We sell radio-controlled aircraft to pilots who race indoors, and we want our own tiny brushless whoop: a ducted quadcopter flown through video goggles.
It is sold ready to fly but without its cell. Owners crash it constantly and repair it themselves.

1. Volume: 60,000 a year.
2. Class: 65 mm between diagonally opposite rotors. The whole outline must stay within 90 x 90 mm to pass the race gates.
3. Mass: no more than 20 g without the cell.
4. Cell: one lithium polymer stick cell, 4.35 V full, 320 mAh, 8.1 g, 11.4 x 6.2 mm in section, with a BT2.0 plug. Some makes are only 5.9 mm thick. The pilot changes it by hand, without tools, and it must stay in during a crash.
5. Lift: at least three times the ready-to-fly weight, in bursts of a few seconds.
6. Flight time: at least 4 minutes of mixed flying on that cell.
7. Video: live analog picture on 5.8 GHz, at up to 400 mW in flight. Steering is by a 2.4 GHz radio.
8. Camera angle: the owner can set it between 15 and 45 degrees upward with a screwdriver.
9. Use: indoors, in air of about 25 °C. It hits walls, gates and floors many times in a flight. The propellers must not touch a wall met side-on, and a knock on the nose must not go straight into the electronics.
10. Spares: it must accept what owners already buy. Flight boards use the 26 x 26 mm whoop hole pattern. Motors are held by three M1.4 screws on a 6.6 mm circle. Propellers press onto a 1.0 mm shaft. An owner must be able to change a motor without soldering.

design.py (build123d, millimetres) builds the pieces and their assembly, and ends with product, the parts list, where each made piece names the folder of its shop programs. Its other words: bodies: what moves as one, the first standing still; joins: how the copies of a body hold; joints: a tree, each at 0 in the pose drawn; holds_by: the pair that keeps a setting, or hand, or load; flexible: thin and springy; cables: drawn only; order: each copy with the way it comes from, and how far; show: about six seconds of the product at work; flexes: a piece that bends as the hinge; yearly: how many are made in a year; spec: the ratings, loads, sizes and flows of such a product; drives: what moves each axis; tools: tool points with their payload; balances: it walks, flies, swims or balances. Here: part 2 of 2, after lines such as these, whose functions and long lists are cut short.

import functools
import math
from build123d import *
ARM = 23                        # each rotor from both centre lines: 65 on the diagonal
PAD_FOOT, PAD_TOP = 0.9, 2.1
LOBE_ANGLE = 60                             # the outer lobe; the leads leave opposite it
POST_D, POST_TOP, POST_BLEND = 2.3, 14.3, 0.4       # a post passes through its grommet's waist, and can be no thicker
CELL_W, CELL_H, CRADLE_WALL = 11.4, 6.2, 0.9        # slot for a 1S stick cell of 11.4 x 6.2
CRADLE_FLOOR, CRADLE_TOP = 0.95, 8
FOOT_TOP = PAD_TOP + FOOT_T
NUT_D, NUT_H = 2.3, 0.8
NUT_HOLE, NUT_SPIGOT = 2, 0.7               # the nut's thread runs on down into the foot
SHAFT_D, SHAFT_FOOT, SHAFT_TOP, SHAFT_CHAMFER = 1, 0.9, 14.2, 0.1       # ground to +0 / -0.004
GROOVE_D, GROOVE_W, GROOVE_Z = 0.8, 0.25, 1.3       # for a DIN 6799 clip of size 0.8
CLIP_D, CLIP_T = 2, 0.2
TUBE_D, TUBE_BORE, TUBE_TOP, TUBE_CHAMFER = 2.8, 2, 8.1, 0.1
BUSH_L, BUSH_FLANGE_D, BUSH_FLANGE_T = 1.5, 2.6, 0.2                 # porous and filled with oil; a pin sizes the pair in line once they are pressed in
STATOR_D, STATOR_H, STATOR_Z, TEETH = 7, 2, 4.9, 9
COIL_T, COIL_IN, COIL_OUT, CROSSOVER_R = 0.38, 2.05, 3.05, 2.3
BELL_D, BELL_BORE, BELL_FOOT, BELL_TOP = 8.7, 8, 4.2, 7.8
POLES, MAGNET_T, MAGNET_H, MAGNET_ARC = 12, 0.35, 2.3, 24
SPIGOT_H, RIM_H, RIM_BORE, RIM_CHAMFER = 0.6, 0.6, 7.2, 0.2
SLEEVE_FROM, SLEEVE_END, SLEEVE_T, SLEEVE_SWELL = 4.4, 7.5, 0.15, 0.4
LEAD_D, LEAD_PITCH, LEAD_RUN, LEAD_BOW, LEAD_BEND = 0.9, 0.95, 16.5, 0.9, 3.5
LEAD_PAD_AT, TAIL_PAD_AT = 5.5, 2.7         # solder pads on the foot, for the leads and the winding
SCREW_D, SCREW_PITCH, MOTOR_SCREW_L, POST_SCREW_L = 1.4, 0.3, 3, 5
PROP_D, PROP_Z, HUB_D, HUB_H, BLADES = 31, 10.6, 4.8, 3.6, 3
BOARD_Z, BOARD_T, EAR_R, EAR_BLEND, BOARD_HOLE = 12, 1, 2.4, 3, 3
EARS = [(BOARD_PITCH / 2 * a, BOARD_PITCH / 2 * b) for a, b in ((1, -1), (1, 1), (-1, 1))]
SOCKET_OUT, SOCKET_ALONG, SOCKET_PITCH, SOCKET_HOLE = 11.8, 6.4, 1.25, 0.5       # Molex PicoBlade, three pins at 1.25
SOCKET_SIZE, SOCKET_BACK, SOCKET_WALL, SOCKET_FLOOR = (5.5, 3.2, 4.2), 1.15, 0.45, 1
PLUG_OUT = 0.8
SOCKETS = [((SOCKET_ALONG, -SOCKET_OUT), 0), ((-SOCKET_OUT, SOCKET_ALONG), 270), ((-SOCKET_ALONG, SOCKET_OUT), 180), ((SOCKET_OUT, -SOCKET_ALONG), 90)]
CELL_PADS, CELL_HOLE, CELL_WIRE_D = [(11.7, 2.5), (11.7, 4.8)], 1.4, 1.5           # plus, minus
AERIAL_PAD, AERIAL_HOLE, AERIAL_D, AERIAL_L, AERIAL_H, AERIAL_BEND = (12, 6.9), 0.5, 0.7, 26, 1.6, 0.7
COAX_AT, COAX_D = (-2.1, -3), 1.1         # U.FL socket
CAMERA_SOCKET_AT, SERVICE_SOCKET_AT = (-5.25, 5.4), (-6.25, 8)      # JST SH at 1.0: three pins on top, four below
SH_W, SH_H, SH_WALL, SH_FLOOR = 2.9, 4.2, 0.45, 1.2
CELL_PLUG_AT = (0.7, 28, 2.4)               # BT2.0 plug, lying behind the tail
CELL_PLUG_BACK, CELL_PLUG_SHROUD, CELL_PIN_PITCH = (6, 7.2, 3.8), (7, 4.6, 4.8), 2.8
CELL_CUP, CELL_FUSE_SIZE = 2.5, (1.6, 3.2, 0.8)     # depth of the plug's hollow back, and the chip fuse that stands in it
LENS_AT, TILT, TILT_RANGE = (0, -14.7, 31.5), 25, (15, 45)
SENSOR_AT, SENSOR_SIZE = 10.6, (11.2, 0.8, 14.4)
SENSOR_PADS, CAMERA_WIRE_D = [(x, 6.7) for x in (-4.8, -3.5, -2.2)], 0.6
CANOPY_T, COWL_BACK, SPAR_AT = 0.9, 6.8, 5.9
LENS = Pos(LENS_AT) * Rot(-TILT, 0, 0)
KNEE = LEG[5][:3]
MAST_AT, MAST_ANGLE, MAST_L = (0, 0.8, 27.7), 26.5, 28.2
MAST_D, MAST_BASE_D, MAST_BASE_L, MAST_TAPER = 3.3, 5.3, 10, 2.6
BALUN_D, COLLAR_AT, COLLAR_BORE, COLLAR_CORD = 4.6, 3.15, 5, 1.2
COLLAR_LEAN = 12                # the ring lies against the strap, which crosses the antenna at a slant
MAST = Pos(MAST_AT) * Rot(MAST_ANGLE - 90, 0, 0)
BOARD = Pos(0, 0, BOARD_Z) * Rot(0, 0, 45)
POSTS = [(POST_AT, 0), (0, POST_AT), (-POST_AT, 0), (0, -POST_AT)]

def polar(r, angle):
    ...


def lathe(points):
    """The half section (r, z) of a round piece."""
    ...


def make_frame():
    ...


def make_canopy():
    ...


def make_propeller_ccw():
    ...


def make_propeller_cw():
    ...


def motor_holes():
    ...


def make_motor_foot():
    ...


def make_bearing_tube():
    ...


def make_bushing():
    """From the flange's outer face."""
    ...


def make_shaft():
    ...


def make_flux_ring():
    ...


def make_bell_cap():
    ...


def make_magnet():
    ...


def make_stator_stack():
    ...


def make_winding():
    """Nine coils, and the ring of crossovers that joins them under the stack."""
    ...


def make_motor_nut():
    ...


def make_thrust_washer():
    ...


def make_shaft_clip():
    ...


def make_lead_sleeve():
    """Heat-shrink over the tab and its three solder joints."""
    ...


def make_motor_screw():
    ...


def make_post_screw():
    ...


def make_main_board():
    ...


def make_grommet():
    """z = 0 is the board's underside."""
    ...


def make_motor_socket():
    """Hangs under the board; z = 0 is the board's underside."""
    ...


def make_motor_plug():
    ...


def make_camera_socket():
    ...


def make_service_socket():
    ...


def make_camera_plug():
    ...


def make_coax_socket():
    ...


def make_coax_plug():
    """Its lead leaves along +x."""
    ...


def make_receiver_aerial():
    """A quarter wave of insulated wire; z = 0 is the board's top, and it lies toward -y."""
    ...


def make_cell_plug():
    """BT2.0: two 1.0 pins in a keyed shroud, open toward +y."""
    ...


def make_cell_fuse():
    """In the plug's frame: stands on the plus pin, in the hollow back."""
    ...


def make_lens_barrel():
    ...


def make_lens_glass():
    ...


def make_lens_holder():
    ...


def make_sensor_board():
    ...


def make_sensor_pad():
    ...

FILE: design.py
def make_antenna_sleeve():
    big, small = MAST_BASE_D / 2, MAST_D / 2
    with BuildPart() as part:
        with BuildSketch(Plane.XZ):
            with BuildLine():
                Polyline((big, MAST_BASE_L), (big, 0.8), (big - 0.8, 0), (COAX_D / 2 + 0.05, 0), (COAX_D / 2 + 0.05, 1), (BALUN_D / 2, 1), (BALUN_D / 2, MAST_BASE_L), (COAX_D / 2, MAST_BASE_L),
                         (COAX_D / 2, MAST_L - 1), (small - 0.4, MAST_L - 1), (small - 0.4, MAST_L), (small, MAST_L), (small, MAST_BASE_L + MAST_TAPER))
                Spline((small, MAST_BASE_L + MAST_TAPER), (big, MAST_BASE_L), tangents=[(0, -1), (0, -1)])
            make_face()
        revolve(axis=Axis.Z)
    return part.part


def make_antenna_dipole():
    """The copper tube and the radiator inside the sleeve."""
    with BuildPart() as part:
        revolve(lathe([(BALUN_D / 2 - 0.2, 1), (BALUN_D / 2, 1), (BALUN_D / 2, MAST_BASE_L), (COAX_D / 2, MAST_BASE_L), (COAX_D / 2, MAST_L - 1), (0, MAST_L - 1), (0, 1), (COAX_D / 2, 1),
                       (COAX_D / 2, MAST_BASE_L - 0.3), (BALUN_D / 2 - 0.2, MAST_BASE_L - 0.3)]), Axis.Z)
    return part.part


def make_antenna_ring():
    with BuildPart() as part:
        Torus((COLLAR_BORE + COLLAR_CORD) / 2, COLLAR_CORD / 2)
    return part.part


# ---------------------------------------------------------------- Assembly

# name, side (x), end (y), spin seen from above, turn of the propeller, turn of the bell
ROTORS = [("front left", 1, -1, 1, 15, 0), ("front right", -1, -1, -1, 45, 70), ("rear right", -1, 1, 1, 75, 0), ("rear left", 1, 1, -1, 105, 10)]


def motor_at(side, end, z=0, turn=None):
    """A motor's axis at that height, with +x along its leads unless a turn is given."""
    lead = polar(1, LOBE_ANGLE + 180)
    return Pos(side * ARM, end * ARM, z) * Rot(0, 0, math.degrees(math.atan2(end * lead.Y, side * lead.X)) if turn is None else turn)


def fixed(z):
    return [motor_at(side, end, z) for _, side, end, *_ in ROTORS]


def turning(z):
    return [motor_at(side, end, z, bell) for _, side, end, _, _, bell in ROTORS]


def propellers(hand):
    return [motor_at(side, end, PROP_Z, turn) for _, side, end, spin, turn, _ in ROTORS if spin == hand]


SOCKET_PLACES = [BOARD * Pos(at) * Rot(0, 0, turn) for at, turn in SOCKETS]
CAMERA_SOCKET = BOARD * Pos(*CAMERA_SOCKET_AT, BOARD_T)
COAX_SOCKET = BOARD * Pos(*COAX_AT, BOARD_T)
COAX_PLUG = COAX_SOCKET * Rot(0, 0, 45)
MAGNET_Z = BELL_TOP - SPIGOT_H - MAGNET_H

if __name__ == "__main__":
    foot, nut, tube, bushing, stack, winding = make_motor_foot(), make_motor_nut(), make_bearing_tube(), make_bushing(), make_stator_stack(), make_winding()
    cap, ring, magnet, shaft, washer, clip = make_bell_cap(), make_flux_ring(), make_magnet(), make_shaft(), make_thrust_washer(), make_shaft_clip()
    sleeve, motor_screw, post_screw, grommet = make_lead_sleeve(), make_motor_screw(), make_post_screw(), make_grommet()
    socket, plug, pad = make_motor_socket(), make_motor_plug(), make_sensor_pad()
    assembly = Compound(children=[
        Location() * make_frame(),  # Frame-1
        LENS * make_canopy(),  # Canopy-1
        *[place * make_propeller_ccw() for place in propellers(1)],  # Propeller CCW
        *[place * make_propeller_cw() for place in propellers(-1)],  # Propeller CW
        *[place * foot for place in fixed(PAD_TOP)],  # Motor foot
        *[place * Pos(hole) * nut for place in fixed(FOOT_TOP) for hole in motor_holes()],  # Motor nut
        *[place * Pos(hole) * Rot(180, 0, 0) * motor_screw for place in fixed(PAD_FOOT) for hole in motor_holes()],  # Motor screw
        *[place * tube for place in fixed(PAD_TOP)],  # Bearing tube
        *[place * bushing for place in fixed(PAD_TOP - BUSH_FLANGE_T)],  # Bushing
        *[place * Rot(180, 0, 0) * bushing for place in fixed(TUBE_TOP + BUSH_FLANGE_T)],  # Bushing
        *[place * stack for place in fixed(STATOR_Z)],  # Stator stack
        *[place * winding for place in fixed(STATOR_Z)],  # Winding
        *[place * sleeve for place in fixed(PAD_TOP)],  # Lead sleeve
        *[place * cap for place in turning(BELL_TOP)],  # Bell cap
        *[place * ring for place in turning(BELL_FOOT)],  # Flux ring
        *[place * Rot(0, 0, 360 / POLES * k - MAGNET_ARC / 2) * magnet for place in turning(MAGNET_Z) for k in range(POLES)],  # Magnet
        *[place * shaft for place in turning(SHAFT_FOOT)],  # Shaft
        *[place * washer for place in turning(GROOVE_Z + CLIP_T)],  # Thrust washer
        *[place * clip for place in fixed(GROOVE_Z)],  # Shaft clip
        BOARD * make_main_board(),  # Main board-1
        *[BOARD * Pos(ear) * grommet for ear in EARS],  # Grommet
        *[place * socket for place in SOCKET_PLACES],  # Motor socket
        *[place * plug for place in SOCKET_PLACES],  # Motor plug
        BOARD * Pos(SERVICE_SOCKET_AT) * Rot(0, 180, 0) * make_service_socket(),  # Service socket-1
        CAMERA_SOCKET * make_camera_socket(),  # Camera socket-1
        CAMERA_SOCKET * make_camera_plug(),  # Camera plug-1
        COAX_SOCKET * make_coax_socket(),  # Coax socket-1
        COAX_PLUG * make_coax_plug(),  # Coax plug-1
        BOARD * Pos(*AERIAL_PAD, BOARD_T) * Rot(0, 0, -45) * make_receiver_aerial(),  # Receiver aerial-1
        Pos(CELL_PLUG_AT) * make_cell_plug(),  # Cell plug-1
        Pos(CELL_PLUG_AT) * make_cell_fuse(),  # Cell fuse-1
        LENS * make_lens_barrel(),  # Lens barrel-1
        LENS * make_lens_glass(),  # Lens glass-1
        LENS * make_lens_holder(),  # Lens holder-1
        LENS * make_sensor_board(),  # Sensor board-1
        *[LENS * Pos(x, SENSOR_AT, z) * pad for x, z in SENSOR_PADS],  # Sensor pad
        MAST * make_antenna_sleeve(),  # Antenna sleeve-1
        MAST * make_antenna_dipole(),  # Antenna dipole-1
        MAST * Pos(0, 0, COLLAR_AT) * Rot(-COLLAR_LEAN, 0, 0) * make_antenna_ring(),  # Antenna ring-1
        *[Pos(x, y, POST_TOP + CANOPY_T) * post_screw for x, y in POSTS],  # Post screw
    ])


# ---------------------------------------------------------------- Wiring

def at(place, point, way, body="frame"):
    """A cable's point and direction, given in a piece's frame."""
    start = (place * Pos(point)).position
    return [body, list(start), list(((place * Pos(Vector(point) + Vector(way))).position - start).normalized())]


def motor_leads(foot, socket):
    """Three phase wires from the tab to the plug, and the three tails of the winding down to the foot."""
    leads, z, mouth = [], LEAD_D / 2, -SOCKET_SIZE[2] - PLUG_OUT
    across = ((foot * Pos(0, 1)).position - foot.position).dot((socket * Pos(1, 0)).position - socket.position)
    bow = math.copysign(LEAD_BOW, foot.position.X * foot.position.Y)
    for k in (-1, 0, 1):
        y, pin = k * LEAD_PITCH, k * math.copysign(SOCKET_PITCH, across)
        run = at(foot, (LEAD_RUN, 1.1 * y + bow, z), (1, 0, 0))
        back = (socket.inverse() * Pos(run[1])).position - Vector(pin, 0)
        back = Vector(back.X, back.Y).normalized()
        bend = Vector(pin, 0, mouth) + (back * (1 - math.sqrt(0.5)) - Vector(0, 0, math.sqrt(0.5))) * LEAD_BEND       # half way round the turn up into the plug
        leads.append({"d": LEAD_D, "finish": "black rubber", "through": [
            at(foot, (LEAD_PAD_AT, y, z), (1, 0, 0)), at(foot, (SLEEVE_END + 0.5, y, z), (1, 0, 0)), run, at(socket, bend, Vector(0, 0, 1) - back),
            at(socket, (pin, 0, mouth), (0, 0, 1)), at(socket, (pin, 0, mouth + 1.5), (0, 0, 1))]})
        coil_end = math.sqrt(CROSSOVER_R ** 2 - y ** 2), y, STATOR_Z - COIL_T - FOOT_TOP
        leads.append({"d": 0.2, "finish": "copper", "through": [at(foot, (TAIL_PAD_AT, y, 0), (0, 0, 1)), at(foot, coil_end, (-0.3, 0, 1))]})
    return leads


def cell_lead(pad, pin, colour, loop, ends):
    """ends: where the wire runs in behind its pin, from the plug's back face"""
    x, y, z = CELL_PLUG_AT
    root = (BOARD * Pos(pad)).position
    return [{"d": CELL_WIRE_D, "finish": colour + " rubber", "through": [
                ["frame", list(root), [0.7, 0, -1]], *[["frame", list(point), list(way)] for point, way in loop],
                *[["frame", [x + pin, y + past, z], [0, 1, 0]] for past in ends]]},
            {"d": CELL_HOLE - 0.1, "finish": "tin", "through": [at(BOARD, (*pad, 0), (0, 0, 1)), at(BOARD, (*pad, BOARD_T + 1), (0, 0, 1))]}]


def camera_lead(k, colour):
    """From its pad to the plug; the slack for the tilt lies in a bow beside the rear strap"""
    x, z = SENSOR_PADS[k]
    back, mouth = SENSOR_AT + SENSOR_SIZE[1] + CAMERA_WIRE_D / 2, SH_H + PLUG_OUT
    return {"d": CAMERA_WIRE_D, "finish": colour + " rubber", "through": [
        at(LENS, (x, back, z), (0, 0, -1), "camera"), at(LENS, (x - 1.9, back + 4.4, z - 2.8), (-0.6, 1, 0.6), "camera"),
        at(CAMERA_SOCKET, (k, 2.5, mouth + 4.3), (-1.2, -0.9, -1)), at(CAMERA_SOCKET, (k - 1, 0, mouth), (0, 0, -1)), at(CAMERA_SOCKET, (k - 1, 0, mouth - 1.5), (0, 0, -1))]}


def copies(piece, rotor, each=1):
    return [f"{piece}-{rotor * each + k + 1}" for k in range(each)]


def propeller(rotor):
    spin = ROTORS[rotor][3]
    return f"Propeller {'CCW' if spin > 0 else 'CW'}-{sum(r[3] == spin for r in ROTORS[:rotor + 1])}"


def motor_joins(k):
    n = k + 1
    return [*[[nut, f"Motor foot-{n}", "solder"] for nut in copies("Motor nut", k, 3)], [f"Bearing tube-{n}", f"Motor foot-{n}", "solder"],
            [f"Bushing-{n}", f"Bearing tube-{n}", "press"], [f"Bushing-{n + 4}", f"Bearing tube-{n}", "press"],
            [f"Stator stack-{n}", f"Bearing tube-{n}", "glue"],
            [f"Lead sleeve-{n}", f"Motor foot-{n}", "crimp"],       # shrunk on by heat
            [f"Shaft-{n}", f"Bell cap-{n}", "press"], [f"Shaft-{n}", f"Bell cap-{n}", "glue"],      # with retaining compound, which holds where the press is lightest
            [f"Flux ring-{n}", f"Bell cap-{n}", "press"], [f"Flux ring-{n}", f"Bell cap-{n}", "glue"],
            *[[magnet, f"Flux ring-{n}", "glue"] for magnet in copies("Magnet", k, POLES)],
            [f"Shaft clip-{n}", f"Shaft-{n}", "clamp"], [propeller(k), f"Shaft-{n}", "press"],
            [f"Motor socket-{n}", "Main board-1", "solder"],
            [f"Motor plug-{n}", f"Motor socket-{n}", "press"]]      # held by its spring contacts and a friction lock


UP, DOWN = [0, 0, 1], [0, 0, -1]


def put(pieces, way, travel):
    return {"put": pieces, "from": list(way), "travel": travel}


def polar_yz(angle, length):
    """A move toward the tail, raised by that angle."""
    return list(Vector(0, length, 0).rotate(Axis.X, angle))


def motor_steps(k):
    n, lead = k + 1, Vector(at(fixed(0)[k], (0, 0, 0), (1, 0, 0))[2])
    # The finished bell is balanced with a dab of putty, which isn't drawn
    return [{"group": f"bell {n}", "steps": [
                {"put": [f"Bell cap-{n}"]}, put([f"Flux ring-{n}"], DOWN, 3), put(copies("Magnet", k, POLES), DOWN, 5), put([f"Shaft-{n}"], DOWN, 14)]},
            {"group": f"motor {n}", "steps": [
                {"put": [f"Motor foot-{n}"]}, put(copies("Motor nut", k, 3), UP, 3), put([f"Bearing tube-{n}"], UP, 4), put([f"Bushing-{n}"], DOWN, 3), put([f"Bushing-{n + 4}"], UP, 3),
                put([f"Stator stack-{n}", f"Winding-{n}"], UP, 5), put([f"Lead sleeve-{n}"], lead, 5), put([f"@bell {n}"], UP, 9),
                put([f"Thrust washer-{n}"], DOWN, 3), put([f"Shaft clip-{n}"], -lead, 6)]}]


def numbered(piece, count):
    return [f"{piece}-{k + 1}" for k in range(count)]


CAMERA = ["Lens barrel-1", "Lens glass-1", "Lens holder-1", "Sensor board-1", *numbered("Sensor pad", 3)]
ANTENNA = ["Antenna sleeve-1", "Antenna dipole-1"]
CAMERA_UNIT = "analog FPV camera, 1/3 inch, 2.1 mm lens, 5 V 0.5 W"
ANTENNA_UNIT = "5.8 GHz copper tube dipole antenna, 50 ohm"
STATOR_UNIT = "wound stator 0702, 9 teeth, 20 laminations of 0.1 mm, 30000 rpm/V, 3.8 V 4.7 A"
TORQUE_PER_AMP = 0.00032        # N m, from 30,000 rpm/V
VOLTS, STEADY_AMPS, PEAK_AMPS, TOP_RPM = 3.8, 3, 4.7, 80000


def thread(male, z0, z1, pitch=SCREW_PITCH):
    return [{"male": male, "d": SCREW_D, "pitch": pitch, "from": [0, 0, z0], "to": [0, 0, z1]}]


product = {
    "name": "65 mm brushless whoop quadcopter",
    "yearly": 60000,
    "pieces": {
        "Frame": {"folder": "frame", "material": "PP", "finish": "#d9b0e6 plastic"},
        "Canopy": {"folder": "canopy", "material": "PP", "finish": "#e2e0e3 plastic", "flexible": True},
        "Main board": {"folder": "main_board", "material": "FR4", "finish": "black plastic"},
        "Motor foot": {"folder": "motor_foot", "material": "FR4", "finish": "black plastic"},
        "Bearing tube": {"folder": "bearing_tube", "material": "brass C360", "finish": "brass"},
        "Bell cap": {"folder": "bell_cap", "material": "aluminium 6061-T6", "finish": "#c09ae4 anodised aluminium"},
        "Flux ring": {"folder": "flux_ring", "material": "free-cutting steel 11SMnPb30", "finish": "nickel"},
        "Shaft": {"folder": "shaft", "material": "stainless steel 420", "finish": "stainless steel"},
        **{f"Propeller {hand}": {"bought": f"three-blade whoop propeller, size 1207 (31 mm), for a 1.0 shaft, {hand}", "material": "PC", "finish": "clear", "grams": 0.15} for hand in ("CCW", "CW")},
        "Stator stack": {"bought": STATOR_UNIT, "material": "electrical steel", "finish": "#33382f paint", "grams": 0.26},
        "Winding": {"bought": STATOR_UNIT, "material": "copper", "finish": "copper", "grams": 0.17},
        "Bushing": {"bought": "oil-impregnated sintered brass flanged bushing 1 x 2 x 1.5", "material": "brass", "finish": "brass", "grams": 0.026},
        "Magnet": {"bought": "neodymium arc magnet N52, R4 x 0.35 x 2.3", "material": "neodymium", "finish": "nickel", "grams": 0.011},
        "Motor nut": {"bought": "solder nut M1.4, 2.3 x 0.8, spigot 0.7", "material": "steel", "finish": "blackened steel", "grams": 0.022, "threads": thread(False, -NUT_SPIGOT, NUT_H)},
        "Motor screw": {"bought": "cross-recess wafer head screw M1.4x3 with a thread-locking patch", "material": "steel", "finish": "blackened steel", "grams": 0.05, "threads": thread(True, 0, -MOTOR_SCREW_L)},
        "Post screw": {"bought": "washer head self-tapping screw M1.4x5", "material": "steel", "finish": "blackened steel", "grams": 0.1, "threads": thread(True, 0, -POST_SCREW_L, -0.45)},
        "Thrust washer": {"bought": "hardened and lapped shim washer 1 x 2.2 x 0.3", "material": "spring steel", "finish": "stainless steel", "grams": 0.007},
        "Shaft clip": {"bought": "E-clip for a 0.8 groove, 0.2 thick", "material": "spring steel", "finish": "blackened steel", "grams": 0.003, "flexible": True},
        "Lead sleeve": {"bought": "heat-shrink sleeve 4 mm", "material": "polyolefin", "finish": "#2b2b2d plastic", "grams": 0.01, "flexible": True},
        "Grommet": {"bought": "whoop board grommet, 3 mm hole, 1 mm groove", "material": "rubber", "finish": "black rubber", "grams": 0.04},
        "Motor socket": {"bought": "PicoBlade header 53047-0310, 3 pins, gold-plated", "material": "PA6", "finish": "#eee9e0 plastic", "grams": 0.1},
        "Motor plug": {"bought": "PicoBlade plug 51021-0300 with crimped contacts", "material": "PA6", "finish": "#eee9e0 plastic", "grams": 0.07},
        "Service socket": {"bought": "JST SH header BM04B, USB through an adapter", "material": "PA6", "finish": "#eee9e0 plastic", "grams": 0.08},
        "Camera socket": {"bought": "JST SH header BM03B", "material": "PA6", "finish": "#eee9e0 plastic", "grams": 0.07},
        "Camera plug": {"bought": "JST SH plug SHR-03V with crimped contacts", "material": "PA6", "finish": "#eee9e0 plastic", "grams": 0.04},
        "Coax socket": {"bought": "U.FL socket, 50 ohm", "material": "brass", "finish": "gold", "grams": 0.02},
        "Coax plug": {"bought": "U.FL plug, 50 ohm", "material": "brass", "finish": "black plastic", "grams": 0.05},
        "Receiver aerial": {"bought": "insulated wire 0.7, cut to a quarter wave at 2.4 GHz", "material": "copper", "finish": "#b3222c plastic", "grams": 0.04},
        "Cell plug": {"bought": "BT2.0 plug for a 1S cell, 4.35 V, 9 A steady, 15 A burst", "material": "PA6", "finish": "#e9e9ea plastic", "grams": 0.4},
        "Cell fuse": {"bought": "chip fuse 15 A, size 1206", "material": "FR4", "finish": "#e9e9ea plastic", "grams": 0.02},
        "Lens barrel": {"bought": CAMERA_UNIT, "material": "PC", "finish": "black plastic", "grams": 0.65},
        "Lens glass": {"bought": CAMERA_UNIT, "material": "glass", "finish": "#5c5e63 plastic", "grams": 0.07},
        "Lens holder": {"bought": CAMERA_UNIT, "material": "PC", "finish": "black plastic", "grams": 0.33},
        "Sensor board": {"bought": CAMERA_UNIT, "material": "FR4", "finish": "#1c1d14 paint", "grams": 0.44},
        "Sensor pad": {"bought": CAMERA_UNIT, "material": "copper", "finish": "gold"},
        "Antenna sleeve": {"bought": ANTENNA_UNIT, "material": "polyolefin", "finish": "#454547 plastic", "grams": 0.25},
        "Antenna dipole": {"bought": ANTENNA_UNIT, "material": "copper", "finish": "copper", "grams": 0.48},
        "Antenna ring": {"bought": "O-ring 5 x 1.2", "material": "rubber", "finish": "black rubber", "grams": 0.03},
    },
    "bodies": {
        "frame": ["Frame-1"],
        **{f"{name} rotor": [propeller(k), *copies("Magnet", k, POLES), *[f"{piece}-{k + 1}" for piece in ("Bell cap", "Flux ring", "Shaft", "Thrust washer", "Shaft clip")]]
           for k, (name, *_) in enumerate(ROTORS)},
        "camera": ["Canopy-1", *CAMERA, *ANTENNA, "Antenna ring-1"],
    },
    "joins": [
        *[join for k in range(4) for join in motor_joins(k)],
        *[[grommet, "Main board-1", "snap"] for grommet in numbered("Grommet", 3)],
        *[[part, "Main board-1", "solder"] for part in ("Service socket-1", "Camera socket-1", "Coax socket-1", "Receiver aerial-1")],
        ["Camera plug-1", "Camera socket-1", "press"], ["Coax plug-1", "Coax socket-1", "press"],       # held by their spring contacts
        ["Cell fuse-1", "Cell plug-1", "solder"],       # the glue over the fuse and the wires' ends isn't drawn
        ["Lens glass-1", "Lens barrel-1", "glue"], ["Lens barrel-1", "Lens holder-1", "glue"], ["Sensor board-1", "Lens holder-1", "glue"], *[[pad, "Sensor board-1", "glue"] for pad in numbered("Sensor pad", 3)],
        ["Lens barrel-1", "Canopy-1", "press"], ["Antenna sleeve-1", "Canopy-1", "press"],
        ["Antenna ring-1", "Antenna sleeve-1", "press"],        # stretched on under the strap as a stop for the antenna; it seals nothing
    ],

    "joints": [
        *[{"name": name, "type": "hinge", "on": "frame", "moves": f"{name} rotor", "at": [side * ARM, end * ARM, STATOR_Z], "axis": [0, 0, spin]} for name, side, end, spin, *_ in ROTORS],
        # The rear screw keeps the angle, about 7 degrees to a hole of the strap (19 to 47), and the front screw clamps the slotted tongue, whose travel trims it.
        {"name": "camera tilt", "type": "hinge", "on": "frame", "moves": "camera", "at": [0, *list((LENS * Pos(KNEE)).position)[1:]], "axis": [-1, 0, 0], "range": [angle - TILT for angle in TILT_RANGE],
         "flexes": "Canopy-1", "holds_by": ["Post screw-2", "Canopy-1"]},
    ],
    "drives": [{"joint": name, "by": [f"Stator stack-{k + 1}", f"Flux ring-{k + 1}"], "rated": STEADY_AMPS * TORQUE_PER_AMP, "peak": PEAK_AMPS * TORQUE_PER_AMP, "speed": 6 * TOP_RPM}
               for k, (name, *_) in enumerate(ROTORS)],
    "tools": [{"on": "Frame-1", "at": [0, 0, CRADLE_FLOOR + CELL_H / 2], "payload_kg": 0.0081}],       # the 320 mAh cell, which is sold apart
    "balances": True,
    # Lift: the craft of 26 g hovers at about 24,500 rpm and 1.2 A a motor. At full throttle the cell sags to 3.05 V, and a rotor lifts 26 g at 49,000 rpm and 3.8 A.
    # Rails: VBAT, 3 to 4.35 V from one lithium cell at the BT2.0 plug, 4.3 A mean, through a 15 A fuse in the plug and two 2 milliohm shunts side by side, for bridges and speed controllers;
    #        the flight controller reads the shunts, and takes throttle back at the plug's 15 A;
    #        5 V from a 3 A step-up converter, 1.1 A drawn, for camera and video amplifier; 3.3 V from a linear regulator, 0.3 A, for the other chips.
    # Motors: each has a speed controller and three N + P half bridges on the main board, a 3-pin socket and three 30 AWG leads.
    #        The controller limits its duty by the motor's speed, so that a punch or a roll takes 4.7 A at most.
    #        The transistors bear 12 A; the copper to them is laid for these motors' 4.7 A at peak
    #        The plugs are the usual ones of such craft: a contact carries 1 A rms in hover, its rating, and more for seconds at a time, in the rotors' wash.
    #        No encoder or brake: the controller reads the idle phase, and brakes through the bridges.
    # Camera: 5 V, ground and video on three wires to the 3-pin socket; its video passes the display chip to the transmitter, and the coaxial lead to the antenna.
    # Stop: there is no button. Disarming or a lost radio link shuts the bridges and turns the video down to 25 mW, and the plug cuts everything.
    "cables": [
        *[lead for foot, socket in zip(fixed(FOOT_TOP), SOCKET_PLACES) for lead in motor_leads(foot, socket)],
        # The cell's lead is 40 long, to reach the cell's own plug; its slack lies in a loop under the board
        *cell_lead(CELL_PADS[0], CELL_PIN_PITCH / 2, "#2f5fd0",
                   [((9.3, 7.5, 8.5), (0.4, -1, -0.9)), ((9.9, 5.2, 5), (0.1, 0, -1)), ((10, 8.5, 1.9), (0, 1, 0)), ((8.4, 16.2, 2.4), (-0.5, 1, 0)), ((4.6, 21.6, 2.4), (-0.65, 1, 0))], [CELL_CUP - CELL_FUSE_SIZE[1]]),      # ends at the fuse
        *cell_lead(CELL_PADS[1], -CELL_PIN_PITCH / 2, "white",
                   [((7.9, 9, 8.9), (0.3, -1, -0.5)), ((8.1, 5.3, 5.2), (0, 0, -1)), ((8.2, 8.5, 1.8), (0, 1, 0)), ((6.2, 15.8, 2), (-0.65, 1, 0)), ((1.8, 20.8, 2), (-0.75, 1, 0))], [-1, CELL_CUP]),
        *[camera_lead(k, colour) for k, colour in enumerate(("red", "black", "yellow"))],
        # The antenna's lead is 24 long; its slack for the tilt lies in a loop behind the camera
        {"d": COAX_D, "finish": "black rubber", "through": [
            at(COAX_PLUG, (2.8, 0, 1.5), (1, 0, 0)), ["frame", [-3.2, 2.9, 16.3], [-1.5, -0.3, 1]], ["camera", [-3, -1.8, 24.5], [1.4, -0.4, 1]], at(MAST, (0, 0, 0), (0, 0, 1), "camera"), at(MAST, (0, 0, 1), (0, 0, 1), "camera")]},
    ],
    "order": [
        *[step for k in range(4) for step in motor_steps(k)],
        {"group": "board", "steps": [
            {"put": ["Main board-1"]}, put(["Service socket-1"], DOWN, 5), put(["Camera socket-1", "Coax socket-1"], UP, 5), put(numbered("Motor socket", 4), DOWN, 5),
            put(["Receiver aerial-1"], UP, 5), put(numbered("Grommet", 3), UP, 5)]},
        # The ring is held under the eye, and the antenna goes through both, its plug and lead first
        {"group": "canopy", "steps": [
            {"put": ["Canopy-1"]}, {"put": CAMERA, "path": [polar_yz(-TILT, COWL_BACK + 0.1), polar_yz(-TILT - 90, 24)]},
            put(["Antenna ring-1"], [1, 0, 0], 12), put(ANTENNA, polar_yz(MAST_ANGLE, 1), 8)]},
        {"group": "cell plug", "steps": [{"put": ["Cell plug-1"]}, put(["Cell fuse-1"], [0, -1, 0], 5)]},
        {"put": ["Frame-1"]},
        put([f"@motor {n}" for n in (1, 2, 3, 4)], UP, 16), put(numbered("Motor screw", 12), DOWN, 5),
        put(["@board"], UP, 10), put(numbered("Motor plug", 4), DOWN, 8),
        put(["Camera plug-1", "Coax plug-1"], UP, 10),      # pushed straight home while the canopy is held beside the board, on its leads
        put(["@canopy"], UP, 10), put(numbered("Post screw", 4), UP, 8), put([propeller(k) for k in range(4)], UP, 6),
        put(["@cell plug"], [0, 1, 0], 10),        # its lead is soldered to the board beforehand, and dropped past the cradle with it
    ],
    "show": [
        {"move": {"camera tilt": -4}, "seconds": 0.5}, {"move": {"camera tilt": 3}, "seconds": 0.6}, {"move": {"camera tilt": 0}, "seconds": 0.4},
        {"move": {name: 540 for name, *_ in ROTORS}, "seconds": 1.4},
        {"move": {name: 3240 for name, *_ in ROTORS}, "seconds": 2.4, "steady": True},
        {"move": {name: 3600 for name, *_ in ROTORS}, "seconds": 0.8},
    ],
    "spec": {"grams": 17.7, "size": [81.6, 81.6, None], "volts": VOLTS, "watts": 16},
}
